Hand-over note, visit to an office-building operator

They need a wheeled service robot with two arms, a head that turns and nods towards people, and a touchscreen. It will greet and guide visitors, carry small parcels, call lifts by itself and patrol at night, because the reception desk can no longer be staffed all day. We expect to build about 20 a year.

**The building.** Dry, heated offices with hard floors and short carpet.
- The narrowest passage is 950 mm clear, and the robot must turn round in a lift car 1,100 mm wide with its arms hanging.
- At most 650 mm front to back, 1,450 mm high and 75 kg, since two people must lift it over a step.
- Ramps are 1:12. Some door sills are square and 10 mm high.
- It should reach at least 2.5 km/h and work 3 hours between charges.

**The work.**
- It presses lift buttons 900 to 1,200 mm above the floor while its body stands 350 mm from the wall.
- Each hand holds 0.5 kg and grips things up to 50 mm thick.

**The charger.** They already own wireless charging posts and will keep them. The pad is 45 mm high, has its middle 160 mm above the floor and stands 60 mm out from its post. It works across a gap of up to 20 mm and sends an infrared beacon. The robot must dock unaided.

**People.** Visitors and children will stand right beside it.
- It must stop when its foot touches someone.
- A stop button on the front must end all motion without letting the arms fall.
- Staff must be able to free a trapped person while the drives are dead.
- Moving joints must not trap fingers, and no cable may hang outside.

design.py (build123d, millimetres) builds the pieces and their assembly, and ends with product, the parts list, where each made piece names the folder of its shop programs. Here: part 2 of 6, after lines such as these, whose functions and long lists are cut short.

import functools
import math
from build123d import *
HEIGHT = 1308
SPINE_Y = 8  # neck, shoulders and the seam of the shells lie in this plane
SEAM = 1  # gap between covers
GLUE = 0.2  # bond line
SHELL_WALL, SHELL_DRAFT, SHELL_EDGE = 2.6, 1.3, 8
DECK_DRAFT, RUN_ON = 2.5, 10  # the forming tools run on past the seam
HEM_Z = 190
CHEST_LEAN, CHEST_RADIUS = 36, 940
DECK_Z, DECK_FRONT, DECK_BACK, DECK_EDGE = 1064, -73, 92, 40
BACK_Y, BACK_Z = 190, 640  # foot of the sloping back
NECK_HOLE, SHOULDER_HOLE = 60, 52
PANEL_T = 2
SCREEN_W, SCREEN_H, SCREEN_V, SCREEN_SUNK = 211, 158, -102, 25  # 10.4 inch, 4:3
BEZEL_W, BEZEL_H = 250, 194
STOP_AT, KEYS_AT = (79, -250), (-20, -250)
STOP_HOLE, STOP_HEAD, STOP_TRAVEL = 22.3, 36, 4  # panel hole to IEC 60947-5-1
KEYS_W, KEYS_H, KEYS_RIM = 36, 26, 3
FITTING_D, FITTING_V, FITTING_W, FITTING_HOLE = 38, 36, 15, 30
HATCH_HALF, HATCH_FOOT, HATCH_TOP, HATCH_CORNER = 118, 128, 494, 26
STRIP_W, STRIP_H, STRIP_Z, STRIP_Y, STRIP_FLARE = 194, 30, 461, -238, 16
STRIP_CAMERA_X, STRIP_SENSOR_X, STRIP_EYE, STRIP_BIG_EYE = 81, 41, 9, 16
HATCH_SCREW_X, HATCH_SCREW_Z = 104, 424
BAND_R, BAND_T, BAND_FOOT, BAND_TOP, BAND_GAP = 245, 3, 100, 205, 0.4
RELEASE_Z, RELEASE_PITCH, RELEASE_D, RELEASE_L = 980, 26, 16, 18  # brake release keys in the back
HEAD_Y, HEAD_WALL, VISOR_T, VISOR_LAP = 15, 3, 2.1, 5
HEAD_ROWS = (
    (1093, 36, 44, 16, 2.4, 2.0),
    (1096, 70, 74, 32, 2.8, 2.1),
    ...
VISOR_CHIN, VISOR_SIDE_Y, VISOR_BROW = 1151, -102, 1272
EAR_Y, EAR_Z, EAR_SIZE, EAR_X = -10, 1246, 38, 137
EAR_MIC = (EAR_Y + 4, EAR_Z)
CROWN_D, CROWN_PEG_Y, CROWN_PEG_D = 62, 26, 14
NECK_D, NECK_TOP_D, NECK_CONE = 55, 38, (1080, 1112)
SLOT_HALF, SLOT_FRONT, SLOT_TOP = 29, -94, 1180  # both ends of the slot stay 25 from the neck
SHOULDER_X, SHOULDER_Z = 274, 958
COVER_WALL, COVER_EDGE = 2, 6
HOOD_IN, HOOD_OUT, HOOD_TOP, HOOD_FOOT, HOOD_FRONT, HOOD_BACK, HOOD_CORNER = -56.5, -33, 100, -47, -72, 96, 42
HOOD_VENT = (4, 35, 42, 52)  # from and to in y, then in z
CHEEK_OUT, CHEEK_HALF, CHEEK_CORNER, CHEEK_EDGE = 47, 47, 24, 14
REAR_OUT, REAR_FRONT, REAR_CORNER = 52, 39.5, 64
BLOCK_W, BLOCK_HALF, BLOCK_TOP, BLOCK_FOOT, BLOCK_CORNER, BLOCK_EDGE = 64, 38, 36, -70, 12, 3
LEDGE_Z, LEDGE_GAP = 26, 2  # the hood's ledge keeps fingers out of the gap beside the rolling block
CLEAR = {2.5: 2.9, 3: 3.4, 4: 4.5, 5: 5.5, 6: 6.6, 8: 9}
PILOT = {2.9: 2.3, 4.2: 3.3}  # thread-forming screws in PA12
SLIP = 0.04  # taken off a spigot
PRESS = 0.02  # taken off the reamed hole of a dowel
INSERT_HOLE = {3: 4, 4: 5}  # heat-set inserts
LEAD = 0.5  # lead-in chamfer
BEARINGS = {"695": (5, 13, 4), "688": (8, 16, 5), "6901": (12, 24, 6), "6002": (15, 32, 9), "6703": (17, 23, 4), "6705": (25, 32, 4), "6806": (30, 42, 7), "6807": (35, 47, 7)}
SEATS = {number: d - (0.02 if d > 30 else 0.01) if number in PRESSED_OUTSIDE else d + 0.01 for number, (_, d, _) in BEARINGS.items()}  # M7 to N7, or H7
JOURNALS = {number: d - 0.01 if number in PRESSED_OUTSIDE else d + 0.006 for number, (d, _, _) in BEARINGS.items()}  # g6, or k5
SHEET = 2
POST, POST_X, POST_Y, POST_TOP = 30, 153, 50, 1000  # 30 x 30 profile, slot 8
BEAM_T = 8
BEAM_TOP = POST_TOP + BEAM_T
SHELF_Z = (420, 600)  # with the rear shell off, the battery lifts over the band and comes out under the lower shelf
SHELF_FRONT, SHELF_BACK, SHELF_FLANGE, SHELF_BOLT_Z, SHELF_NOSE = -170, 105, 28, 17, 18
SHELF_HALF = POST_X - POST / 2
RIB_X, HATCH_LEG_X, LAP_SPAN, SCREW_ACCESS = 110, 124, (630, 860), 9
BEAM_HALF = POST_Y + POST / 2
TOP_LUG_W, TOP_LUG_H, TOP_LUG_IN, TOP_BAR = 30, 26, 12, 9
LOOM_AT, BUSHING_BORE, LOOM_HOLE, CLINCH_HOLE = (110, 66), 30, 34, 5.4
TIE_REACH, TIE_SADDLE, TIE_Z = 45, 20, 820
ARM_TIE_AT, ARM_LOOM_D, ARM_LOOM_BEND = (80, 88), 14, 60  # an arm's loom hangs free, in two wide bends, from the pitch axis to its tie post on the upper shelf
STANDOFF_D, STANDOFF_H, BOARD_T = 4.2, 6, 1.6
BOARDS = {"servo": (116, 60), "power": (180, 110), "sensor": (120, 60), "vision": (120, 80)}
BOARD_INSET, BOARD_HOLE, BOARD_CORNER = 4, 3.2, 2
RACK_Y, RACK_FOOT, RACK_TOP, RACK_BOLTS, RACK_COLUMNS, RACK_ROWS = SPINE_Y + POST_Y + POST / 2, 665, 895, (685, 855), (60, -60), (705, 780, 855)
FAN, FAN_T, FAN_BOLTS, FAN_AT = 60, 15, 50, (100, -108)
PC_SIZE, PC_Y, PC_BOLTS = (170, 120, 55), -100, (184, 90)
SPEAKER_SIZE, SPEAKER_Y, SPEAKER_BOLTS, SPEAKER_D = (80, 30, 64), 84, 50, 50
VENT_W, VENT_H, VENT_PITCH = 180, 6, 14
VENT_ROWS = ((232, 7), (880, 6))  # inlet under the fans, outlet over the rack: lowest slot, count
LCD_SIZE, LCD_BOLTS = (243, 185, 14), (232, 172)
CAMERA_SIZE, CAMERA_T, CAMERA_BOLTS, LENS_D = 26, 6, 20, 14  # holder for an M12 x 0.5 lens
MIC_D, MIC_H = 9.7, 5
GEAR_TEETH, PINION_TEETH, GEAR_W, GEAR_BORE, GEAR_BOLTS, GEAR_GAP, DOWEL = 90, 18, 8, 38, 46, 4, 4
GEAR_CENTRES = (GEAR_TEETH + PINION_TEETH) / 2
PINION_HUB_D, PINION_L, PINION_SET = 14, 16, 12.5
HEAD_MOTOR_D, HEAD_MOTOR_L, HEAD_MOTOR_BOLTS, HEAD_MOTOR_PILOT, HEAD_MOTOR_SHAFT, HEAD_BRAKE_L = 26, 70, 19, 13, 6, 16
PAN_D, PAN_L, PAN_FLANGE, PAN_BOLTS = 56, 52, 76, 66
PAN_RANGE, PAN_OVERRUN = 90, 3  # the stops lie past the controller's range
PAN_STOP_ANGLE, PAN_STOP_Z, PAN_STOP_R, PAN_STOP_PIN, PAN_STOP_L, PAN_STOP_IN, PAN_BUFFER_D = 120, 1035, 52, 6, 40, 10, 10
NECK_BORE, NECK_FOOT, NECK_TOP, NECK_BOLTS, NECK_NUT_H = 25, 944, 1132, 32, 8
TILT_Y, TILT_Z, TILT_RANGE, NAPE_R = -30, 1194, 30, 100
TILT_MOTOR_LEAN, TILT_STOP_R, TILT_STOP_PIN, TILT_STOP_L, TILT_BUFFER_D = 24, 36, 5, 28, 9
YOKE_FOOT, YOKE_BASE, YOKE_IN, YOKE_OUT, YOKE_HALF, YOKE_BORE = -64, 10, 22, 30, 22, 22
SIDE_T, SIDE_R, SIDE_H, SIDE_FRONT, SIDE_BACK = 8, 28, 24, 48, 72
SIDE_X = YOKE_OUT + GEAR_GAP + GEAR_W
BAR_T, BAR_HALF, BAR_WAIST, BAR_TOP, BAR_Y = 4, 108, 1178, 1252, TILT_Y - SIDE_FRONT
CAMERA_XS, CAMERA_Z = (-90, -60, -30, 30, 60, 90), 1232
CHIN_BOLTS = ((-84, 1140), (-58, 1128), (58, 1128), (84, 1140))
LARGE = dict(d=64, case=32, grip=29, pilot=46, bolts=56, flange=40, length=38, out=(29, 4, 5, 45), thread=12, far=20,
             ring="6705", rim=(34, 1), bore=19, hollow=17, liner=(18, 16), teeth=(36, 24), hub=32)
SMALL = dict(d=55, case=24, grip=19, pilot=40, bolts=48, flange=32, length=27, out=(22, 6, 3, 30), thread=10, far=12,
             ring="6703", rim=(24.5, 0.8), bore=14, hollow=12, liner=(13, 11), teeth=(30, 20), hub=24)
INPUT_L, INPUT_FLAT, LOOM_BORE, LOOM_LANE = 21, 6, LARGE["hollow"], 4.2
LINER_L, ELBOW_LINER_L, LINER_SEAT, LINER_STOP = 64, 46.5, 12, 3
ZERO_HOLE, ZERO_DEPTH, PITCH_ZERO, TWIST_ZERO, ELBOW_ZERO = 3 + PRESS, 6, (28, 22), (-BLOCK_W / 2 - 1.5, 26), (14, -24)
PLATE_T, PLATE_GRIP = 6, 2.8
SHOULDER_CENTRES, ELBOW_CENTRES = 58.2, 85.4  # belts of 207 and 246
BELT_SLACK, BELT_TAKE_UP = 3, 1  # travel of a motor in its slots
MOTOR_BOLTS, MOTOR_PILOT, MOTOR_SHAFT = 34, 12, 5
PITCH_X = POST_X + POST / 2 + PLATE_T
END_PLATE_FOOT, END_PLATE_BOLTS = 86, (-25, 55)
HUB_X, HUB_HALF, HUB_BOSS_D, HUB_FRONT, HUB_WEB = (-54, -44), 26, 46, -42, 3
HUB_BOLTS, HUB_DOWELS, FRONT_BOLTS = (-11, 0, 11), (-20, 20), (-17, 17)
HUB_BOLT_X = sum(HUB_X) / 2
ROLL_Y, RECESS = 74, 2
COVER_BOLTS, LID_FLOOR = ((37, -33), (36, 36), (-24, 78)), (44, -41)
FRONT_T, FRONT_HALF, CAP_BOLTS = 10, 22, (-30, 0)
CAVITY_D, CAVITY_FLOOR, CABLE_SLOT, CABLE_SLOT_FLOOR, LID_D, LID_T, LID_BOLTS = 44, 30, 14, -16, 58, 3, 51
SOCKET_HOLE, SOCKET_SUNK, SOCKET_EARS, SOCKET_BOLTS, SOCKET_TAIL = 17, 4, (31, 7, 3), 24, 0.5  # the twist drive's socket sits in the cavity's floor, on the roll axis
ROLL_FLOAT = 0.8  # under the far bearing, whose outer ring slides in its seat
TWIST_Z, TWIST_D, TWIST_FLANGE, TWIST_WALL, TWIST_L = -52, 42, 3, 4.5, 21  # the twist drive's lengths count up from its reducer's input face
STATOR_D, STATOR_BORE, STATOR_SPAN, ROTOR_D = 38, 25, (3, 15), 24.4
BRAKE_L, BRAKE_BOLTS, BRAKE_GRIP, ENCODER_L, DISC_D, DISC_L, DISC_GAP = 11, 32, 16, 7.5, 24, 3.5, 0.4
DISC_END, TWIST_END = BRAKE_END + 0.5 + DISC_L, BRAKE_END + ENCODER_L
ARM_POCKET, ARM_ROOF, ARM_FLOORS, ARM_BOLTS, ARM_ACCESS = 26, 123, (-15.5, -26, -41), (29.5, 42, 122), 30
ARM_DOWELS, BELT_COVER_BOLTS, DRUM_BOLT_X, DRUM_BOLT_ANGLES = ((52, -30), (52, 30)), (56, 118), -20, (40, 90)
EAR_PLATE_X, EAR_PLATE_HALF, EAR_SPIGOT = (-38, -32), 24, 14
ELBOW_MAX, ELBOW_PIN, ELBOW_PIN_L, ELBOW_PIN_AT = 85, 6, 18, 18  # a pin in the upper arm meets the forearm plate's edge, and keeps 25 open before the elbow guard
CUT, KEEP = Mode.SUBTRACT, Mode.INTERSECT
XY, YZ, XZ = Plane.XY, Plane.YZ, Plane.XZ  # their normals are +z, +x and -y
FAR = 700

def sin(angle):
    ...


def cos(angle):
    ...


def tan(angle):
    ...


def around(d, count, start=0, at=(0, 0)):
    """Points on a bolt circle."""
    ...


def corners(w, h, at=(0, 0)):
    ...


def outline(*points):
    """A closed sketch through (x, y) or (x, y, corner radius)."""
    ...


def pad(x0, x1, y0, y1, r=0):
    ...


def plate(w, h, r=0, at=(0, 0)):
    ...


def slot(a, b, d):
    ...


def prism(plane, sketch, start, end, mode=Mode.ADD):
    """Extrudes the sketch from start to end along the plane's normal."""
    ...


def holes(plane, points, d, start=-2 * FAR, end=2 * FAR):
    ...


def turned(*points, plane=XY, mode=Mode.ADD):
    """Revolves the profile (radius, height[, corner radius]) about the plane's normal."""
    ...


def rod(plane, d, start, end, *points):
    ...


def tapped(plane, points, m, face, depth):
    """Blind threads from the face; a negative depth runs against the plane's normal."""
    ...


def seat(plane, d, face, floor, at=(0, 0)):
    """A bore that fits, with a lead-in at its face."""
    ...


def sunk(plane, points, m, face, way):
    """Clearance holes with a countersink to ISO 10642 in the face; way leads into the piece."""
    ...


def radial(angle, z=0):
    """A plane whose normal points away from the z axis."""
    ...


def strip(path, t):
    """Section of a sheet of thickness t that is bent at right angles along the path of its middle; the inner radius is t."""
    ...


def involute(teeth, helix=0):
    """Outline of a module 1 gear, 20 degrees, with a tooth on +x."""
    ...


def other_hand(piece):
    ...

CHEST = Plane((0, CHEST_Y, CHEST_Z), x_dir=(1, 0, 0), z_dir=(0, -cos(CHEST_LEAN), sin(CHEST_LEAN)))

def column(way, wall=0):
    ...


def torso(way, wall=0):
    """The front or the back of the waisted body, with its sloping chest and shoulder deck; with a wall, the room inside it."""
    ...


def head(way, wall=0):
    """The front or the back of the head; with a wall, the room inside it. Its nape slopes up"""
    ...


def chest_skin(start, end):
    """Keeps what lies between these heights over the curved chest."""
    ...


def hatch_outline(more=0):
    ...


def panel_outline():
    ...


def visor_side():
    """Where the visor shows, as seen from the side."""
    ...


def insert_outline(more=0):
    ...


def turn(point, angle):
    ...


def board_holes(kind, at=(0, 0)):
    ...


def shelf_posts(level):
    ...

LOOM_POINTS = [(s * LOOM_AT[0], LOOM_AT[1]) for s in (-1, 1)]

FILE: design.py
def shelf(level):
    """Top face at z = 0. Its side flanges bolt to the posts and stiffen its overhang; the shells bolt to the front and rear ones."""
    mid, side, front, back = -SHEET / 2, SHELF_HALF - SHEET / 2, SHELF_FRONT + SHEET / 2, SHELF_BACK - SHEET / 2
    with BuildPart() as part:
        prism(XZ, strip(((-side, SHELF_FLANGE), (-side, mid), (side, mid), (side, SHELF_FLANGE)), SHEET), -RACK_Y, -SHELF_FRONT - SHELF_NOSE)
        prism(YZ, strip(((front, -SHELF_FLANGE - SHEET), (front, mid), (back, mid), (back, SHELF_FLANGE)), SHEET), 3 * SHEET - SHELF_HALF, SHELF_HALF - 3 * SHEET)
        holes(YZ, [(SPINE_Y + s * POST_Y, SHELF_BOLT_Z) for s in (-1, 1)], CLEAR[5])
        holes(XZ, [(s * (RIB_X if level else HATCH_LEG_X), -SHELF_BOLT_Z - SHEET) for s in (-1, 1)], CLEAR[4])
        holes(XZ, [(s * RIB_X, SHELF_BOLT_Z) for s in (-1, 1)], CLINCH_HOLE, -FAR, 0)
        holes(XY, LOOM_POINTS, LOOM_HOLE)
        holes(XY, shelf_posts(level), STANDOFF_D)
    return part.part


FANS = [(s * FAN_AT[0], FAN_AT[1]) for s in (-1, 1)]
FAN_POINTS = [p for at in FANS for p in corners(FAN_BOLTS, FAN_BOLTS, at)]
PC_POINTS = corners(*PC_BOLTS, (0, PC_Y))
SPEAKER_POINTS = [(s * SPEAKER_BOLTS / 2, SPEAKER_Y) for s in (-1, 1)]
ARM_TIE_POINTS = [(s * ARM_TIE_AT[0], ARM_TIE_AT[1]) for s in (1, -1)]


def make_lower_shelf():
    with BuildPart() as part:
        add(shelf(0))
        holes(XY, FANS, FAN - 4)
        holes(XY, FAN_POINTS, CLEAR[4])
    return part.part


def make_upper_shelf():
    with BuildPart() as part:
        add(shelf(1))
        holes(XY, PC_POINTS, CLINCH_HOLE)
        holes(XY, SPEAKER_POINTS + ARM_TIE_POINTS, CLEAR[4])
    return part.part


RACK_BOARDS = [(x, z) for z in RACK_ROWS for x in RACK_COLUMNS]
RACK_POSTS = [p for at in RACK_BOARDS for p in board_holes("servo", at)]
RACK_POINTS = [(s * POST_X, z) for z in RACK_BOLTS for s in (-1, 1)]


def make_drive_rack():
    """Braces the rear posts and carries the servo boards of arms and head; y is the height above the floor."""
    with BuildPart() as part:
        with BuildSketch():
            add(pad(-POST_X - POST / 2, POST_X + POST / 2, RACK_FOOT, RACK_TOP, 5))
        extrude(amount=SHEET)
        holes(XY, RACK_POINTS, CLEAR[5])
        holes(XY, RACK_POSTS, STANDOFF_D)
        holes(XY, [(0, TIE_Z)], CLEAR[4])
    return part.part


def make_tie_post():
    """A loom is tied into its saddle, which takes the pull off the plugs; the tie isn't drawn."""
    with BuildPart() as part:
        with BuildSketch():
            RectangleRounded(10, TIE_SADDLE, 2)
        extrude(amount=TIE_REACH - 6)
        holes(YZ, [(0, TIE_REACH)], TIE_SADDLE)
        prism(XZ, plate(5, 2.5, 1, (0, TIE_REACH - TIE_SADDLE / 2 - 5)), -FAR, FAR, CUT)
        holes(XY, [(0, 0)], PILOT[4.2], 0, 14)
    return part.part


def board(kind):
    with BuildPart() as part:
        with BuildSketch():
            RectangleRounded(*BOARDS[kind], BOARD_CORNER)
            with Locations(*board_holes(kind)):
                Circle(BOARD_HOLE / 2, mode=CUT)
        extrude(amount=BOARD_T)
    return part.part


def make_servo_board():
    return board("servo")


def make_power_board():
    return board("power")


def make_sensor_board():
    return board("sensor")


def make_vision_board():
    return board("vision")


def head_motor_holes(at, face):
    seat(XY, HEAD_MOTOR_PILOT, face, face + BEAM_T, at)
    holes(XY, around(HEAD_MOTOR_BOLTS, 4, 45, at), CLEAR[3])


FRONT_TOP_BOLTS = [(s * RIB_X, TOP_LUG_IN - BEAM_HALF) for s in (-1, 1)]  # from the neck
REAR_TOP_BOLTS = [(s * RIB_X, POST_TOP + BEAM_T / 2) for s in (-1, 1)]
# A release key frees the pan: a buffered pin in the neck meets two pins in the beam, so that a hand can't wind up the head's leads
PAN_STOP_SPREAD = PAN_RANGE + PAN_OVERRUN + math.degrees(math.asin((PAN_BUFFER_D + PAN_STOP_PIN) / 2 / PAN_STOP_R))
PAN_END_PINS = [p for s in (-1, 1) for p in around(2 * PAN_STOP_R, 1, PAN_STOP_ANGLE + s * PAN_STOP_SPREAD)]


def make_shoulder_beam():
    """Lies on the four posts, centred on the neck; the tops of both shells are screwed to it."""
    with BuildPart() as part:
        with BuildSketch(XY.offset(POST_TOP)):
            RectangleRounded(2 * POST_X + POST, 2 * POST_Y + POST, 3)
            with Locations((-101, 0), (101, 0)):
                RectangleRounded(50, 76, 10, mode=CUT)
        extrude(amount=BEAM_T)
        holes(XY, corners(2 * POST_X, 2 * POST_Y), CLEAR[8])
        holes(XY, FRONT_TOP_BOLTS, CLEAR[4])
        tapped(XZ, REAR_TOP_BOLTS, 4, -BEAM_HALF, 13)
        holes(XY, around(PAN_BOLTS, 4, 45), 4)
        seat(XY, PAN_D, POST_TOP, BEAM_TOP)
        holes(XY, PAN_END_PINS, PAN_STOP_PIN - PRESS)
        head_motor_holes((GEAR_CENTRES, 0), POST_TOP)
    return part.part


# ================================================================ Body covers
def on_chest(u, v, height=0):
    """A place on the curved chest, with z along its normal."""
    return CHEST.location * Pos(0, v, -CHEST_RADIUS) * Rot(0, math.degrees(math.asin(u / CHEST_RADIUS)), 0) * Pos(0, 0, CHEST_RADIUS + height)


def shell(way):
    with BuildPart() as part:
        add(torso(way))
        prism(XY, pad(-FAR, FAR, *sorted((SPINE_Y + way * SEAM / 2, way * FAR))), HEM_Z, HEIGHT, KEEP)
        add(torso(way, SHELL_WALL), mode=CUT)
        holes(XY, [(0, SPINE_Y)], NECK_HOLE, POST_TOP + 40, HEIGHT)
        holes(YZ, [(SPINE_Y, SHOULDER_Z)], SHOULDER_HOLE)
    return part.part


def window(w, h, at):
    """Seen from the front: an opening in the shell that a part of this size passes, square to the chest."""
    fall = (abs(at[0]) + w / 2) ** 2 / (2 * CHEST_RADIUS) + SHELL_WALL
    foot, top = (CHEST.from_local_coords((0, at[1] + s * h / 2, height)).Z for s, height in ((-1, -fall), (1, 0)))
    return pad(at[0] - w / 2 - 0.5, at[0] + w / 2 + 0.5, math.floor(foot - 0.5), math.ceil(top + 0.5), 5)


def front_openings():
    return {"hatch": hatch_outline(SEAM), "screen": window(BEZEL_W, BEZEL_H, (0, SCREEN_V)), "keys": window(KEYS_W, KEYS_H, KEYS_AT)}


def make_front_shell():
    with BuildPart() as part:
        add(shell(-1))
        for opening in front_openings().values():
            prism(XZ, opening, 50, FAR, CUT)
        holes(Plane(on_chest(*STOP_AT)), [(0, 0)], STOP_HOLE, -20, 20)
        holes(CHEST, [(0, FITTING_V)], FITTING_HOLE, -10, 40)
    return part.part


REAR_BOLTS = [(s * RIB_X, z + SHELF_BOLT_Z) for z in SHELF_Z for s in (-1, 1)]
SPEAKER_Z = SHELF_Z[1] - SHEET - SPEAKER_SIZE[2] / 2
SPEAKER_HOLES = [(0, SPEAKER_Z), *around(SPEAKER_D / 2, 6, 0, (0, SPEAKER_Z)), *around(SPEAKER_D, 12, 0, (0, SPEAKER_Z))]
BACK_LEAN = math.degrees(math.atan2(BACK_Y - DECK_BACK, DECK_Z - (DECK_BACK - SPINE_Y) * tan(DECK_DRAFT) - BACK_Z))
BACK = Plane((0, BACK_Y - (RELEASE_Z - BACK_Z) * tan(BACK_LEAN), RELEASE_Z), x_dir=(1, 0, 0), z_dir=(0, cos(BACK_LEAN), sin(BACK_LEAN)))
RELEASE_POINTS = [(k * RELEASE_PITCH, 0) for k in (-1.5, -0.5, 0.5, 1.5)]


def vents():
    return [slot((-VENT_W / 2, z + k * VENT_PITCH), (VENT_W / 2, z + k * VENT_PITCH), VENT_H) for z, count in VENT_ROWS for k in range(count)]


def make_rear_shell():
    with BuildPart() as part:
        add(shell(1))
        holes(XZ, REAR_BOLTS + REAR_TOP_BOLTS, SCREW_ACCESS)
        holes(BACK, RELEASE_POINTS, RELEASE_D + 0.5, -10, 10)
        holes(XZ, SPEAKER_HOLES, VENT_H)
        for vent in vents():
            prism(XZ, vent, -FAR, 0, CUT)
    return part.part


def rib(way, z, face):
    """Bonded across a shell, with two bosses that reach a shelf's flange."""
    span = sorted((-face, -way * FAR))
    with BuildPart() as part:
        prism(XZ, plate(2 * RIB_X + 30, 24, 0, (0, z)), *span)
        add(column(way, SHELL_WALL + 3), mode=CUT)
        prism(XZ, plate(2 * RIB_X, 3, 0, (0, z)), *sorted((-face - way * 6, -way * FAR)))
        rod(XZ, 15, *span, (-RIB_X, z), (RIB_X, z))
        add(column(way, SHELL_WALL + GLUE), mode=KEEP)
        if way < 0:
            holes(XZ, [(-RIB_X, z), (RIB_X, z)], PILOT[4.2], -face, -face + 14)
        else:
            holes(XZ, [(-RIB_X, z), (RIB_X, z)], CLEAR[4])
            holes(XZ, [(-RIB_X, z), (RIB_X, z)], SCREW_ACCESS, -FAR, -face - 5)
    return part.part


def make_front_rib():
    return rib(-1, SHELF_Z[1] - SHEET - SHELF_BOLT_Z, SHELF_FRONT)


def make_lower_rear_rib():
    return rib(1, SHELF_Z[0] + SHELF_BOLT_Z, SHELF_BACK)


def make_upper_rear_rib():
    return rib(1, SHELF_Z[1] + SHELF_BOLT_Z, SHELF_BACK)


def make_front_top_rib():
    """Lies on the shoulder beam and against its edge: it centres the shell on neck and shoulders, and takes the push on screen and stop button."""
    edge, foot = SPINE_Y - BEAM_HALF, POST_TOP + 2
    nose, top = edge + TOP_LUG_IN + 8, foot + TOP_LUG_H
    with BuildPart() as part:
        for x, _ in FRONT_TOP_BOLTS:
            prism(YZ, outline((-FAR, foot), (edge, foot), (edge, BEAM_TOP), (nose - 2, BEAM_TOP), (nose, BEAM_TOP + 2), (nose, top, 4), (-FAR, top)), x - TOP_LUG_W / 2, x + TOP_LUG_W / 2)
        prism(YZ, outline((edge - TOP_BAR, foot), (edge, foot), (edge, BEAM_TOP), (edge + TOP_LUG_IN, BEAM_TOP, 2), (edge + TOP_LUG_IN, BEAM_TOP + TOP_BAR), (edge - TOP_BAR, BEAM_TOP + TOP_BAR, 3)), -RIB_X, RIB_X)
        add(torso(-1, SHELL_WALL + GLUE), mode=KEEP)
        holes(XY, [(x, SPINE_Y + y) for x, y in FRONT_TOP_BOLTS], PILOT[4.2], BEAM_TOP, BEAM_TOP + 14)
    return part.part


def make_rear_top_rib():
    edge, z = SPINE_Y + BEAM_HALF, REAR_TOP_BOLTS[0][1]
    with BuildPart() as part:
        for at in REAR_TOP_BOLTS:
            prism(XZ, plate(TOP_LUG_W, TOP_LUG_H, 4, at), -FAR, -edge)
        prism(XZ, plate(2 * RIB_X, 3, 0, (0, z)), -FAR, -edge - 6)
        add(torso(1, SHELL_WALL + GLUE), mode=KEEP)
        holes(XZ, REAR_TOP_BOLTS, CLEAR[4])
        holes(XZ, REAR_TOP_BOLTS, SCREW_ACCESS, -FAR, -edge - 5)
    return part.part


def make_left_lap():
    """Bonded in the front shell behind the seam; the rear shell slides over it."""
    with BuildPart() as part:
        prism(XY, pad(POST_X, FAR, SPINE_Y - 8, SPINE_Y + 12), *LAP_SPAN)
        add(column(1, SHELL_WALL + 0.5), mode=KEEP)
        add(column(1, SHELL_WALL + 4.5), mode=CUT)
    return part.part


def make_right_lap():
    return other_hand(make_left_lap())


HATCH_BOLTS = [(s * HATCH_SCREW_X, HATCH_SCREW_Z) for s in (-1, 1)]
HATCH_PEGS = [(s * (HATCH_FOOT - 16), BAND_TOP + 22) for s in (-1, 1)]
HATCH_LEGS = [(s * HATCH_LEG_X, SHELF_Z[0] - SHEET - SHELF_BOLT_Z) for s in (-1, 1)]
HATCH_SEAT = 252  # the heads of its two screws bear this far in front of the axis
HATCH_PEG_D, HATCH_PEG_HOLE, HATCH_BOLT_HOLE = 6, 7.2, 3.6  # room for the shrinkage of two sintered pieces; screw holes to ISO 273 coarse


def make_hatch_frame():
    with BuildPart() as part:
        with BuildSketch() as ledge:
            add(hatch_outline(16))
            add(hatch_outline(-7), mode=CUT)
            with Locations(*HATCH_PEGS):
                Circle(12)
            add(pad(-FAR, FAR, 0, BAND_TOP + 6), mode=CUT)
        prism(XZ, ledge.sketch, 100, FAR)
        add(column(-1, SHELL_WALL + 6), mode=CUT)
        rod(XZ, 18, HATCH_SEAT - 18, FAR, *HATCH_BOLTS)
        rod(XZ, 14, -SHELF_FRONT, FAR, *HATCH_LEGS)
        add(column(-1, SHELL_WALL + GLUE), mode=KEEP)
        holes(XZ, HATCH_BOLTS, 11, HATCH_SEAT - 3, FAR)
        holes(XZ, HATCH_BOLTS, INSERT_HOLE[3])
        holes(XZ, HATCH_PEGS, HATCH_PEG_HOLE)
        holes(XZ, HATCH_LEGS, PILOT[4.2], -SHELF_FRONT, 14 - SHELF_FRONT)
    return part.part


def strip_recess(more):
    """The sunken window of the sensor strip; its sill slopes outward."""
    with BuildPart() as part:
        with BuildSketch(XZ.offset(-STRIP_Y)):
            RectangleRounded(STRIP_W + 2 * more, STRIP_H + 2 * more, 13 + more)
        with BuildSketch(XZ.offset(32 - STRIP_Y)):
            with Locations((0, -STRIP_FLARE / 2)):
                RectangleRounded(STRIP_W + 6 + 2 * more, STRIP_H + STRIP_FLARE + 2 * more, 18 + more)
        loft()
    return Pos(0, 0, STRIP_Z) * part.part


def make_hatch():
    with BuildPart() as part:
        prism(XZ, hatch_outline(), 100, FAR)
        prism(XY, plate(FAR, FAR), HEM_Z, FAR, KEEP)
        add(column(-1, SHELL_WALL), mode=CUT)
        add(strip_recess(2.5))
        rod(XZ, 10, HATCH_SEAT - 3, FAR, *HATCH_BOLTS)
        rod(XZ, HATCH_PEG_D, 232, FAR, *HATCH_PEGS)
        add(column(-1), mode=KEEP)
        add(strip_recess(0), mode=CUT)
        holes(XZ, HATCH_BOLTS, HATCH_BOLT_HOLE)
        holes(XZ, HATCH_BOLTS, 6.5, HATCH_SEAT, FAR)
    return part.part

def make_sensor_strip():
    """Face at z = 0, sockets behind it."""
    cameras, sensors = [[(s * x, 0) for s in (-1, 1)] for x in (STRIP_CAMERA_X, STRIP_SENSOR_X)]
    with BuildPart() as part:
        with BuildSketch():
            RectangleRounded(STRIP_W + 5, STRIP_H + 5, 15.5)
        extrude(amount=-3)
        rod(XY, 21, -24, 0, *cameras)
        rod(XY, 23, -12, 0, *sensors)
        holes(XY, cameras + sensors[:1], STRIP_EYE)
        holes(XY, sensors[1:], STRIP_BIG_EYE)
        holes(XY, cameras, LENS_D + 2 * GLUE, -FAR, -1.5)
        holes(XY, sensors, 18 + 2 * GLUE, -FAR, -1.5)
    return part.part


def make_chest_panel():
    with BuildPart() as part:
        prism(CHEST, panel_outline(), -40, 10)
        chest_skin(GLUE, GLUE + PANEL_T)
        prism(CHEST, plate(BEZEL_W + 2 * GLUE, BEZEL_H + 2 * GLUE, 6 + GLUE, (0, SCREEN_V)), -20, 20, CUT)
        prism(CHEST, plate(KEYS_W, KEYS_H, 4, KEYS_AT), -20, 20, CUT)
        holes(Plane(on_chest(*STOP_AT)), [(0, 0)], STOP_HOLE, -20, 20)
    return part.part


def make_bezel():
    with BuildPart() as flange:
        prism(CHEST, plate(BEZEL_W + 20, BEZEL_H + 14, 10, (0, SCREEN_V)), -30, 0)
        chest_skin(-SHELL_WALL - 3, -SHELL_WALL - GLUE)
    with BuildPart() as part:
        prism(CHEST, plate(BEZEL_W, BEZEL_H, 6, (0, SCREEN_V)), -SCREEN_SUNK, 10)
        chest_skin(-60, GLUE + PANEL_T)
        add(flange.part)
        with BuildSketch(CHEST.offset(1.5 - SCREEN_SUNK)):
            add(plate(SCREEN_W, SCREEN_H, 1, (0, SCREEN_V)))
        with BuildSketch(CHEST.offset(3)):
            add(plate(BEZEL_W - 3, BEZEL_H - 3, 4, (0, SCREEN_V)))
        loft(mode=CUT)
        prism(CHEST, plate(SCREEN_W, SCREEN_H, 1, (0, SCREEN_V)), -30, 1.5 - SCREEN_SUNK, CUT)
        holes(CHEST, corners(*LCD_BOLTS, (0, SCREEN_V)), PILOT[2.9], -30, 9 - SCREEN_SUNK)
    return part.part


def make_deck_fitting():
    """Dished ring round the front microphone; its face is at z = 0."""
    r, shank = FITTING_D / 2, FITTING_HOLE / 2 - 0.1
    with BuildPart() as part:
        turned((1.5, -3), (r - 8, -3), (r - 5, 0), (r - 1.5, 0), (r, -1.5), (r, -4), (shank, -4), (shank, -17.5), (shank - LEAD, -18), (MIC_D / 2 + 0.05, -18), (MIC_D / 2 + 0.05, MIC_H - 18), (1.5, MIC_H - 18))
    return part.part


# ================================================================ Neck and head
def make_pan_housing():
    """Its top is flush with the top of the shoulder beam, at z = 0."""
    r, seat, flange = PAN_D / 2 - SLIP / 2, SEATS["6807"] / 2, PAN_FLANGE / 2
    with BuildPart() as part:
        turned((seat + LEAD, 0), (r - LEAD, 0), (r, -LEAD), (r, -BEAM_T), (flange, -BEAM_T), (flange, -BEAM_T - 6), (PAN_D / 2 - 1, -BEAM_T - 6), (PAN_D / 2 - 1, -PAN_L), (seat + LEAD, -PAN_L),
               (seat, LEAD - PAN_L), (seat, 7 - PAN_L), (seat - 2, 7 - PAN_L), (seat - 2, -7), (seat, -7), (seat, -LEAD))
        holes(XY, around(PAN_BOLTS, 4, 45), CLEAR[4])
    return part.part


def make_neck():
    """Slides into its two bearings; its nut clamps their inner rings and the spacer between them."""
    journal = JOURNALS["6807"] / 2
    top, base, gear_top = NECK_TOP_D / 2 - SLIP / 2, NECK_D / 2, BEAM_TOP + GEAR_GAP + GEAR_W
    pin, floor = (PAN_STOP_PIN - PRESS) / 2, base - PAN_STOP_IN - 1
    with BuildPart() as part:
        turned((NECK_BORE / 2, NECK_FOOT), (journal - 1, NECK_FOOT), (journal, NECK_FOOT + 1), (journal, BEAM_TOP), (top - LEAD, BEAM_TOP),
               (top, BEAM_TOP + LEAD), (top, gear_top), (base, gear_top), (base, NECK_CONE[0], 40), (top, NECK_CONE[1], 30), (top, NECK_TOP - LEAD), (top - LEAD, NECK_TOP), (NECK_BORE / 2, NECK_TOP))
        tapped(XY, around(GEAR_BOLTS, 4, 45), 3, gear_top, 9)
        holes(XY, around(GEAR_BOLTS, 1), DOWEL - PRESS, gear_top, gear_top + 8)
        turned((0, NECK_D), (pin, NECK_D), (pin, floor), (0, floor - pin / tan(59)), plane=radial(PAN_STOP_ANGLE, PAN_STOP_Z), mode=CUT)  # for the stop pin, with its drill point
        tapped(XY, around(NECK_BOLTS, 4, 45), 3, NECK_TOP, -9)
    return part.part


def make_neck_spacer():
    """As long as the land between the seats of the pan housing."""
    bore, _, width = BEARINGS["6807"]
    with BuildPart() as part:
        with BuildSketch():
            Circle(bore / 2 + 1.8)
            Circle(bore / 2 + 0.1, mode=CUT)
        extrude(amount=PAN_L - 2 * width)
    return part.part


def make_head_gear():
    """A dowel takes its torque, so that the screws need press the acetal only lightly."""
    with BuildPart() as part:
        with BuildSketch():
            add(involute(GEAR_TEETH))
            Circle(GEAR_BORE / 2, mode=CUT)
        extrude(amount=GEAR_W)
        holes(XY, around(GEAR_BOLTS, 4, 45), CLEAR[3])
        holes(XY, around(GEAR_BOLTS, 1), DOWEL + PRESS)
    return part.part


def make_head_pinion():
    with BuildPart() as part:
        with BuildSketch():
            add(involute(PINION_TEETH))
        extrude(amount=GEAR_W + 1)
        rod(XY, PINION_HUB_D, 0, PINION_L)
        holes(XY, [(0, 0)], HEAD_MOTOR_SHAFT)
        holes(YZ, [(0, PINION_SET)], 3, 0, FAR)
    return part.part


PRONG_BOLTS = [(s * (YOKE_HALF - 6), YOKE_FOOT + YOKE_BASE / 2 + 1) for s in (-1, 1)]
TILT_MOTOR_AT = turn((GEAR_CENTRES, 0), -TILT_MOTOR_LEAN)


def make_yoke_base():
    """Caps the neck; heights count from the tilt axis, which lies along x."""
    with BuildPart() as part:
        with BuildSketch(XY.offset(YOKE_FOOT)):
            Rectangle(2 * YOKE_IN, 2 * YOKE_HALF)
            Circle(YOKE_BORE / 2, mode=CUT)
        extrude(amount=YOKE_BASE)
        seat(XY, NECK_TOP_D, YOKE_FOOT, NECK_TOP - TILT_Z)
        holes(XY, around(NECK_BOLTS, 4, 45), CLEAR[3])
        for side in (-1, 1):
            tapped(YZ, PRONG_BOLTS, 3, side * YOKE_IN, -side * 9)
    return part.part


def prong(*top):
    """Leans forward from the yoke base. Its inner face is at z = 0; from the tilt axis, +x is up and +y forward."""
    thickness, base, neck = YOKE_OUT - YOKE_IN, YOKE_FOOT + YOKE_BASE, TILT_Y - SPINE_Y
    with BuildPart() as part:
        with BuildSketch():
            add(outline((YOKE_FOOT, neck - YOKE_HALF, 1), (base, neck - YOKE_HALF), *top, (8, 14, 13), (-8, 14, 13), (base, neck + YOKE_HALF, 6), (YOKE_FOOT, neck + YOKE_HALF, 1)))
        extrude(amount=thickness)
        seat(XY, BEARINGS["688"][0], thickness, 0)
        sunk(XY, [(z, neck + y) for y, z in PRONG_BOLTS], 3, thickness, -1)
    return part.part


def make_motor_prong():
    x, y = TILT_MOTOR_AT
    with BuildPart() as part:
        add(prong((x + 16, y - 15, 14), (x + 16, y + 13, 14)))
        head_motor_holes(TILT_MOTOR_AT, 0)
    return part.part


def make_idle_prong():
    """The head's stop pin runs in its slot, and meets an end at each end of the tilt."""
    play = 0.5
    half = TILT_RANGE - math.degrees(play / TILT_STOP_R)
    with BuildPart() as part:
        add(prong((30, -TILT_STOP_R - 11, 12), (30, -16, 12)))
        with BuildSketch():
            with BuildLine(mode=Mode.PRIVATE) as path:
                CenterArc((0, 0), TILT_STOP_R, -90 - half, 2 * half)
            SlotArc(path.wire(), TILT_BUFFER_D + 2 * play)
        extrude(amount=FAR, mode=CUT)
    return other_hand(part.part)


def make_tilt_pin():
    """Pressed into the yoke below z = 0."""
    shank, journal = BEARINGS["688"][0] / 2 + 0.015, JOURNALS["688"] / 2
    with BuildPart() as part:
        turned((0, -8), (3.6, -8), (shank, -7.4), (shank, 0), (5.2, 0), (5.2, GEAR_GAP), (journal, GEAR_GAP), (journal, GEAR_GAP + 5), (3.6, GEAR_GAP + 5.5), (0, GEAR_GAP + 5.5))
    return part.part


def make_head_side():
    """Turns on a tilt pin; z points outward from its inner face, x forward."""
    with BuildPart() as part:
        with BuildSketch() as sketch:
            add(pad(-SIDE_BACK, SIDE_FRONT, -SIDE_H / 2, SIDE_H / 2))
            Circle(SIDE_R)
            fillet([v for v in sketch.vertices() if abs(Vector(v.X, v.Y).length - SIDE_R) < 0.01], 6)
        extrude(amount=SIDE_T)
        rod(XY, GEAR_BORE - SLIP, -GEAR_W, 0)
        holes(XY, [(0, 0)], 13)
        seat(XY, SEATS["688"], -GEAR_W, 5 - GEAR_W)
        holes(XY, around(GEAR_BOLTS, 4, 45), 3)
        holes(XY, around(GEAR_BOLTS, 1, 90), DOWEL - PRESS)
        holes(XY, [(-TILT_STOP_R, 0)], TILT_STOP_PIN - PRESS)
        tapped(YZ, [(s * 7, SIDE_T / 2) for s in (-1, 1)], 3, SIDE_FRONT, -8)
        tapped(YZ, [(0, SIDE_T / 2)], 3, -SIDE_BACK, 8)
    return part.part


BAR_BOLTS = [(a * (SIDE_X + SIDE_T / 2), TILT_Z + b * 7) for a in (-1, 1) for b in (-1, 1)]
BAR_EYES = [(x, CAMERA_Z) for x in CAMERA_XS]
EYE_BOLTS = [(x + s * CAMERA_BOLTS / 2, z + s * CAMERA_BOLTS / 2) for x, z in BAR_EYES for s in (-1, 1)]


def make_camera_bar():
    """Its rear face is at z = 0; y is the height above the floor."""
    half = ((CHIN_BOLTS[2][0] + 6, CHIN_BOLTS[2][1] - 8, 6), (CHIN_BOLTS[3][0] + 10, CHIN_BOLTS[3][1] - 6, 8), (BAR_HALF, BAR_WAIST, 20), (BAR_HALF, BAR_TOP, 6))
    with BuildPart() as part:
        with BuildSketch():
            add(outline(*half, *[(-x, z, r) for x, z, r in half[::-1]]))
            with Locations((-77, BAR_WAIST + 3), (77, BAR_WAIST + 3)):
                RectangleRounded(38, 54, 8, mode=CUT)
            with Locations((0, BAR_WAIST - 10)):
                RectangleRounded(68, 76, 8, mode=CUT)
        extrude(amount=BAR_T)
        holes(XY, BAR_EYES, LENS_D)
        holes(XY, EYE_BOLTS, 2.5)
        holes(XY, BAR_BOLTS + list(CHIN_BOLTS), CLEAR[3])
    return part.part


def head_half(way):
    prism(XY, pad(-FAR, FAR, *sorted((HEAD_Y + way * SEAM / 4, way * FAR))), FAR, 2 * FAR, KEEP)


def make_head_front():
    with BuildPart() as bosses:
        rod(XZ, 10, BAR_T - BAR_Y, FAR, *CHIN_BOLTS)
        add(head(-1, HEAD_WALL / 2), mode=KEEP)
    with BuildPart() as part:
        add(head(-1))
        with BuildSketch(YZ):
            add(plate(EAR_SIZE, EAR_SIZE, 7, (EAR_Y, EAR_Z)))
        extrude(amount=EAR_X, both=True)
        head_half(-1)
        add(head(-1, HEAD_WALL), mode=CUT)
        prism(YZ, visor_side(), -FAR, FAR, CUT)
        add(bosses.part)
        holes(XZ, CHIN_BOLTS, PILOT[2.9], 0, BAR_T - BAR_Y + 10)
        prism(XY, pad(-SLOT_HALF, SLOT_HALF, SLOT_FRONT, FAR, 20), FAR, VISOR_CHIN - 25, CUT)
        holes(YZ, [(EAR_Y - 12, EAR_Z + s * 8) for s in (-1, 1)], 5)
        holes(YZ, [EAR_MIC], MIC_D + 0.3, 1.5 - EAR_X, EAR_X - 1.5)
        holes(YZ, [EAR_MIC], 2)
    return part.part


HEAD_BACK_BOLTS, HEAD_BACK_SEAT = [(s * (SIDE_X + SIDE_T / 2), TILT_Z) for s in (-1, 1)], TILT_Y + SIDE_BACK + 18.5


def make_head_back():
    with BuildPart() as bosses:
        rod(XZ, 12, -FAR, -TILT_Y - SIDE_BACK, *HEAD_BACK_BOLTS)
        add(head(1, HEAD_WALL / 2), mode=KEEP)
    with BuildPart() as part:
        add(head(1))
        head_half(1)
        add(head(1, HEAD_WALL), mode=CUT)
        add(bosses.part)
        holes(XZ, HEAD_BACK_BOLTS, CLEAR[3])
        holes(XZ, HEAD_BACK_BOLTS, 6.5, -FAR, -HEAD_BACK_SEAT)
        prism(XZ, pad(-SLOT_HALF, SLOT_HALF, FAR, SLOT_TOP, 20), -FAR, 0, CUT)
        holes(XY, [(0, CROWN_PEG_Y)], CROWN_PEG_D + 2 * GLUE, VISOR_BROW, HEIGHT)
    return part.part


def visor_skin():
    with BuildPart() as part:
        add(head(-1, HEAD_WALL + GLUE))
        head_half(-1)
        add(head(-1, HEAD_WALL + GLUE + VISOR_T), mode=CUT)
        prism(XY, plate(FAR, FAR), VISOR_CHIN - VISOR_LAP, HEIGHT, KEEP)
    return part.part


def make_visor():
    """Lines the front of the head, and shows through its opening."""
    with BuildPart() as part:
        add(visor_skin())
        prism(XZ, insert_outline(GLUE), 100, FAR, CUT)
        holes(YZ, [EAR_MIC], MIC_D + 2.3)
    return part.part


def make_face_insert():
    """The pale mouthpiece; goes through the visor from behind, where a thicker bond line takes up the formed wall."""
    behind = HEAD_WALL + 3 * GLUE + VISOR_T
    with BuildPart() as flange:
        prism(XZ, insert_outline(4), 100, FAR)
        add(head(-1, behind), mode=KEEP)
        add(head(-1, behind + 1.5), mode=CUT)
    with BuildPart() as part:
        prism(XZ, insert_outline(), 100, FAR)
        add(head(-1, HEAD_WALL / 2), mode=KEEP)
        add(head(-1, behind + 1), mode=CUT)
        add(flange.part)
    return part.part


def make_crown():
    r, foot, peg = CROWN_D / 2, HEAD_ROWS[-1][0] + GLUE, (0, CROWN_PEG_Y - SPINE_Y)
    with BuildPart() as part:
        turned((0, foot), (r, foot), (r, HEIGHT - 2, 2.5), (r / 2, HEIGHT, 30), (0, HEIGHT))
        rod(XY, CROWN_PEG_D, foot - 8, foot, peg)
        holes(XY, [peg], MIC_D + 0.3, 0, foot)
        holes(XY, [peg], 2, 0, 2 * FAR)
    return part.part


# ================================================================ Arms
def out_bolts(unit, angle=0):
    circle, count, _, first = unit["out"]
    return around(circle, count, first + angle)


def drive_holes(unit, centres):
    """Seats for a reducer and its input bearing at the origin, and on +x the slots in which its motor tightens the belt."""
    seat(XY, unit["pilot"], 0, -RECESS)
    seat(XY, SEATS[unit["ring"]], -RECESS, -PLATE_T)
    holes(XY, around(unit["bolts"], 6), 3)
    for (x, y), width in (((centres, 0), MOTOR_PILOT + 0.5), *((p, CLEAR[3]) for p in around(MOTOR_BOLTS, 4, 0, (centres, 0)))):
        prism(XY, slot((x - BELT_SLACK, y), (x + BELT_TAKE_UP, y), width), -FAR, FAR, CUT)


END_PLATE_POINTS = [(x, s * POST_Y) for x in END_PLATE_BOLTS for s in (-1, 1)]


def make_beam_end():
    """Carries the pitch drive on its face at z = 0; +x points down."""
    half, top = POST_Y + POST / 2, SHOULDER_Z - BEAM_TOP
    with BuildPart() as part:
        with BuildSketch():
            add(outline((top, -half, 3), (END_PLATE_FOOT, -half, 20), (END_PLATE_FOOT, half, 20), (top, half, 3)))
        extrude(amount=-PLATE_T)
        drive_holes(LARGE, SHOULDER_CENTRES)
        holes(XY, END_PLATE_POINTS, CLEAR[5])
        holes(XY, [(-PITCH_ZERO[1], s * PITCH_ZERO[0]) for s in (-1, 1)], ZERO_HOLE)
    return part.part


def make_hub():
    """Back of the shoulder fork, on the pitch reducer's flange. Turned over, it serves the right arm."""
    flange = PITCH_X + LARGE["length"] - SHOULDER_X
    (inner, outer), bolts = HUB_X, out_bolts(LARGE)
    with BuildPart() as part:
        with BuildSketch(YZ.offset(inner)):
            add(pad(HUB_FRONT, ROLL_Y, -HUB_HALF, HUB_HALF))
        extrude(amount=outer - inner)
        rod(YZ, HUB_BOSS_D, flange - RECESS, inner)
        seat(YZ, LARGE["flange"], flange - RECESS, flange)
        holes(YZ, [(0, 0)], LOOM_BORE)
        prism(YZ, plate(9, FAR), inner + HUB_WEB, 0, CUT)  # cable way
        holes(YZ, bolts, CLEAR[5])
        holes(YZ, bolts, 9, outer - 5.2, 0)
        holes(YZ, [(PITCH_ZERO[0], s * PITCH_ZERO[1]) for s in (-1, 1)], ZERO_HOLE)
        tapped(XZ, [(HUB_BOLT_X, z) for z in HUB_BOLTS], 4, -ROLL_Y, 12)
        holes(XZ, [(HUB_BOLT_X, z) for z in HUB_DOWELS], DOWEL - PRESS, -ROLL_Y, 12 - ROLL_Y)
        tapped(XZ, [(HUB_BOLT_X, z) for z in FRONT_BOLTS], 4, -HUB_FRONT, -12)
    return part.part


def make_rear_cheek():
    """Carries the roll drive, whose torque two dowels take; +x is up, +y toward the body."""
    inner = -HUB_X[0]
    with BuildPart() as part:
        with BuildSketch():
            add(outline((-40, -43, 8), (86, -43, 50), (86, 32, 8), (HUB_HALF, inner, 8), (-HUB_HALF, inner, 3), (-40, 30, 8)))
        extrude(amount=-PLATE_T)
        drive_holes(LARGE, SHOULDER_CENTRES)
        holes(XY, [(z, -HUB_BOLT_X) for z in HUB_BOLTS], CLEAR[4])
        holes(XY, [(z, -x) for x, z in COVER_BOLTS], CLEAR[3])
        holes(XY, [(z, -HUB_BOLT_X) for z in HUB_DOWELS], DOWEL + PRESS)
    return part.part


def make_right_rear_cheek():
    return other_hand(make_rear_cheek())


def make_front_cheek():
    """Carries the far bearing of the roll axis, which lines it up before its screws are tightened; z points forward from its inner face."""
    with BuildPart() as part:
        with BuildSketch():
            add(outline((HUB_X[0], -FRONT_HALF, 2), (FRONT_HALF, -FRONT_HALF, 16), (FRONT_HALF, FRONT_HALF, 16), (HUB_X[0], FRONT_HALF, 2)))
            Circle(10, mode=CUT)
        extrude(amount=FRONT_T)
        seat(XY, BEARINGS["6901"][1], 0, 1 + BEARINGS["6901"][2] + ROLL_FLOAT)
        holes(XY, [(-LID_BOLTS / 2, 0)], ZERO_HOLE)
        holes(XY, [(HUB_BOLT_X, z) for z in FRONT_BOLTS], CLEAR[4])
        for s in (-1, 1):
            tapped(XZ, [(x, FRONT_T / 2) for x in CAP_BOLTS], 3, s * FRONT_HALF, -s * 6)
    return part.part


def rear_outline(less=0):
    return outline((HOOD_IN + less, HOOD_FOOT + less), (REAR_OUT - less, HOOD_FOOT + less, 12 - less), (REAR_OUT - less, HOOD_TOP - less, REAR_CORNER - less), (HOOD_IN + less, HOOD_TOP - less))


def hood_body(wall):
    """Hub and tall rear cheek of the shoulder; with a wall, the room inside, which is open to the rear."""
    back, edge = HOOD_BACK + wall, COVER_EDGE - wall
    with BuildPart() as hub:
        prism(YZ, outline((HOOD_FRONT + wall, HOOD_FOOT - wall), (REAR_FRONT + 10, HOOD_FOOT - wall), (REAR_FRONT + 10, HOOD_TOP - wall), (HOOD_FRONT + wall, HOOD_TOP - wall, HOOD_CORNER - wall)),
              HOOD_IN + wall, HOOD_OUT - wall)
    with BuildPart() as part:
        prism(XZ, rear_outline(wall), -back, -REAR_FRONT - wall)
        add(hub.part)
        rim = [e for e in part.edges() if (b := e.bounding_box()).min.X > HOOD_OUT - wall - 0.1 and b.max.Y < REAR_FRONT + wall + 0.1
               and (b.max.Z > HOOD_TOP - wall - 0.1 and b.min.Z > 0 or b.min.X > REAR_OUT - 13 or b.max.Y < HOOD_FRONT + wall + 0.1 or b.max.Z < HOOD_FOOT + wall + 0.1 and b.size.X > 1)]
        fillet(rim, edge)
    return part.part


def hood_floor(more, mode):
    """The underside of the tall cheek, which belongs to the lid."""
    prism(XZ, pad(HOOD_IN + COVER_WALL + 0.4 - more, LID_FLOOR[0] - 0.4 + more, -FAR, LID_FLOOR[1] - 0.4 + more), -FAR, -REAR_FRONT, mode)


def make_left_hood():
    """With the lid off it lifts away upward, and the arm stays on."""
    with BuildSketch() as ledge:
        add(pad(HOOD_OUT - COVER_WALL, HOOD_OUT, LEDGE_Z, HUB_HALF + 5))
        add(pad(HOOD_OUT - COVER_WALL, 0, LEDGE_Z - COVER_WALL, LEDGE_Z))
        Circle(BLOCK_TOP + LEDGE_GAP, mode=CUT)
        fillet(ledge.vertices().sort_by(Axis.X)[-1], 0.5)
    with BuildPart() as part:
        add(hood_body(0))
        add(hood_body(COVER_WALL), mode=CUT)
        prism(XZ, pad(-FAR, FAR, -FAR, CHEEK_HALF + 0.4), -HUB_FRONT - 0.4, FAR, CUT)  # the cheek cap goes here
        prism(XZ, pad(HUB_X[0] - 0.5, HOOD_OUT + 1, -FAR, HUB_HALF + 4), -REAR_FRONT, FAR, CUT)
        prism(XZ, pad(HUB_X[0] - 0.5, HUB_X[1] + 0.5, -FAR, HUB_HALF + 5), -ROLL_Y, 0, CUT)
        hood_floor(0.4, CUT)
        prism(YZ, slot((0, 0), (0, -FAR), HUB_BOSS_D + 2), -FAR, HUB_X[0], CUT)
        prism(XZ, slot((0, 0), (0, -FAR), LARGE["flange"] + 4), -ROLL_Y, 0, CUT)
        prism(YZ, pad(*HOOD_VENT, 2), HOOD_OUT - COVER_WALL - 1, HOOD_OUT + 1, CUT)
        prism(XZ, ledge.sketch, CABLE_SLOT / 2, BLOCK_HALF + LID_T)
        prism(XZ, ledge.sketch, -REAR_FRONT - 1, -CABLE_SLOT / 2)
        rod(XZ, 8, -ROLL_Y, -REAR_FRONT - 1, *COVER_BOLTS)
        holes(XZ, COVER_BOLTS, INSERT_HOLE[3], -FAR, 10 - ROLL_Y)
    return part.part


def make_right_hood():
    return other_hand(make_left_hood())


def make_left_hood_lid():
    with BuildPart() as floor:
        add(hood_body(0))
        add(hood_body(COVER_WALL), mode=CUT)
        hood_floor(0, KEEP)
    with BuildPart() as part:
        prism(XZ, rear_outline(), -HOOD_BACK - 0.4 - COVER_WALL, -HOOD_BACK - 0.4)
        add(floor.part)
        prism(XY, pad(HOOD_IN + COVER_WALL + 0.4, REAR_OUT - 12, HOOD_BACK, HOOD_BACK + 1), HOOD_FOOT, HOOD_FOOT + COVER_WALL)
        rod(XZ, 9, -HOOD_BACK - 1, -ROLL_Y - PLATE_T, *COVER_BOLTS)
        holes(XZ, COVER_BOLTS, CLEAR[3])
        holes(XZ, COVER_BOLTS, 6.2, -FAR, -ROLL_Y - PLATE_T - 2)
    return part.part


def make_right_hood_lid():
    return other_hand(make_left_hood_lid())


def cap_body(wall):
    half, corner = CHEEK_HALF - wall, CHEEK_CORNER - wall
    with BuildPart() as part:
        prism(XZ, outline((HOOD_IN + wall, -half), (CHEEK_OUT - wall, -half, corner), (CHEEK_OUT - wall, half, corner), (HOOD_IN + wall, half)), -HUB_FRONT - wall, -HOOD_FRONT - wall)
        fillet([e for e in part.edges().group_by(Axis.Y)[0] if e.center().X > HOOD_IN + wall + 1], COVER_EDGE - wall)
        prism(XY, outline((-FAR, 0), (CHEEK_OUT + 2 - wall, 0), (CHEEK_OUT + 2 - wall, HOOD_FRONT + CHEEK_EDGE + wall), (-10, HOOD_FRONT + wall - 1, 150), (-FAR, HOOD_FRONT + wall - 1)), -FAR, FAR, KEEP)
    return part.part


def make_left_cheek_cap():
    bolts = [(x, HUB_FRONT - FRONT_T / 2) for x in CAP_BOLTS]
    with BuildPart() as part:
        add(cap_body(0))
        add(cap_body(COVER_WALL), mode=CUT)
        rod(XY, 9, 1 - CHEEK_HALF, -FRONT_HALF, *bolts)
        holes(XY, bolts, CLEAR[3], -FAR, 0)
        holes(XY, bolts, 6.2, -FAR, -FRONT_HALF - 3)
    return part.part


def make_right_cheek_cap():
    return other_hand(make_left_cheek_cap())


SOCKET_POINTS = around(SOCKET_BOLTS, 2)


def make_shoulder_block():
    """Rolls between the cheeks and houses the twist drive. Its top is an arc about the roll axis, so that it passes the hood's ledge at one distance."""
    half = BLOCK_W / 2
    with BuildPart() as part:
        with BuildSketch(XZ) as sketch:
            Circle(BLOCK_TOP)
            add(pad(-FAR, FAR, BLOCK_FOOT, 0))
            add(pad(-half, half, BLOCK_FOOT, FAR, 4), mode=KEEP)
            fillet([v for v in sketch.vertices() if v.Y > 0], BLOCK_CORNER)
        extrude(amount=BLOCK_HALF, both=True)
        fillet(part.edges().group_by(Axis.Y)[0] + part.edges().group_by(Axis.Y)[-1], BLOCK_EDGE)
        seat(XZ, CAVITY_D, BLOCK_HALF, -CAVITY_FLOOR)
        seat(XZ, LARGE["flange"], -BLOCK_HALF, RECESS - BLOCK_HALF)
        holes(XZ, out_bolts(LARGE), CLEAR[5], -FAR, 0)
        holes(XZ, [(0, 0)], SOCKET_HOLE, -FAR, 0)
        holes(XZ, SOCKET_POINTS, 3, -FAR, 0)
        tapped(XZ, around(LID_BOLTS, 4, 45), 3, BLOCK_HALF, -7)
        prism(XY, plate(FAR, CABLE_SLOT), CABLE_SLOT_FLOOR, FAR, CUT)
        holes(XY, [(0, 0)], SMALL["d"] + 0.6, -FAR, TWIST_Z + TWIST_FLANGE)
        holes(XY, [(0, 0)], TWIST_D - 2, -FAR, TWIST_Z + TWIST_END + 1)
        seat(XY, TWIST_D, TWIST_Z + TWIST_FLANGE, TWIST_Z + TWIST_L + 1)
        tapped(XY, around(SMALL["bolts"], 6), 3, TWIST_Z + TWIST_FLANGE, 9)
        holes(XZ, around(LID_BOLTS, 2), ZERO_HOLE, BLOCK_HALF - ZERO_DEPTH, FAR)
    return part.part


def make_twist_housing():
    """Sits on the twist reducer's pilot at z = 0, with the stator and the input bearing inside it and brake and encoder on its end:
    the drive is built and tried on the bench, and goes into the shoulder block as one."""
    flange, r, pilot, stator, ring_seat, floor = SMALL["d"] / 2, (TWIST_D - SLIP) / 2, SMALL["pilot"] / 2, STATOR_D / 2, SEATS[SMALL["ring"]] / 2, TWIST_WALL - TWIST_L
    with BuildPart() as part:
        turned((pilot + LEAD, 0), (flange, 0), (flange, -TWIST_FLANGE), (r, -TWIST_FLANGE), (r, LEAD - TWIST_L), (r - LEAD, -TWIST_L), (ring_seat, -TWIST_L), (ring_seat, floor - LEAD),
               (ring_seat + LEAD, floor), (stator - 1, floor), (stator - 1, -STATOR_SPAN[1]), (stator, -STATOR_SPAN[1]), (stator, -RECESS - 1.1), (pilot, -RECESS - 0.1), (pilot, -LEAD))
        holes(XY, around(SMALL["bolts"], 6), CLEAR[3])
        holes(XY, around(BRAKE_BOLTS, 3), 2.5)
        holes(XY, around(BRAKE_BOLTS, 1, 180), CLEAR[2.5])  # for the stator's lead
    return part.part


def guard_tube(unit, length):
    """Bonded in a reducer's output flange, which its end at z = 0 meets. It turns with the joint, and keeps the loom off the fast input shaft."""
    r, bore = (d / 2 for d in unit["liner"])
    seat = r - SLIP / 2
    with BuildPart() as part:
        turned((bore + LEAD, 0), (seat - 0.2, 0), (seat, -LEAD), (seat, -LINER_SEAT), (r, -LINER_SEAT - LEAD), (r, -length), (bore + LEAD, -length), (bore, LEAD - length), (bore, -LEAD))
    return part.part


def make_pitch_guard_tube():
    return guard_tube(LARGE, LINER_L)


def make_twist_guard_tube():
    return guard_tube(SMALL, LINER_L)


def make_elbow_guard_tube():
    return guard_tube(SMALL, ELBOW_LINER_L)


def make_trunnion():
    """Closes the shoulder block; z points forward from the block's face."""
    spigot, lid, journal, end = (CAVITY_D - SLIP) / 2, LID_D / 2, JOURNALS["6901"] / 2, -HUB_FRONT - BLOCK_HALF + 7
    with BuildPart() as part:
        turned((0, -3), (spigot - LEAD, -3), (spigot, LEAD - 3), (spigot, 0), (lid, 0), (lid, LID_T - LEAD), (lid - LEAD, LID_T), (7.5, LID_T), (7.5, end - 6), (journal, end - 6),
               (journal, end), (journal - LEAD, end + LEAD), (0, end + LEAD))
        sunk(XY, around(LID_BOLTS, 4, 45), 3, LID_T, -1)
        holes(XY, around(LID_BOLTS, 4), CLEAR[3])  # the zeroing pin passes one of these
    return part.part


def arm_side(half, top, corner=0):
    """The upper arm as seen from the side, round about the elbow; +x runs up the arm."""
    with BuildSketch() as sketch:
        add(outline((0, -half), (top, -half, corner), (top, half, corner), (0, half)))
        Circle(half)
    return sketch.sketch


ALONG_ARM = Plane((0, 0, 0), x_dir=(0, 0, 1), z_dir=(1, 0, 0))

ARM_BOLT_POINTS = [(z, s * ARM_BOLTS[0]) for z in ARM_BOLTS[1:] for s in (-1, 1)]
ELBOW_ZEROS = [(s * ELBOW_ZERO[0], ELBOW_ZERO[1]) for s in (-1, 1)]
ELBOW_STOP = turn((-EAR_PLATE_HALF - ELBOW_PIN / 2, -ELBOW_PIN_AT), -ELBOW_MAX)


def drum_bolt(angle):
    """A plane whose normal points away from the elbow, so many degrees below straight ahead."""
    return Plane((DRUM_BOLT_X, 0, 0), x_dir=(1, 0, 0), z_dir=(0, -cos(angle), -sin(angle)))
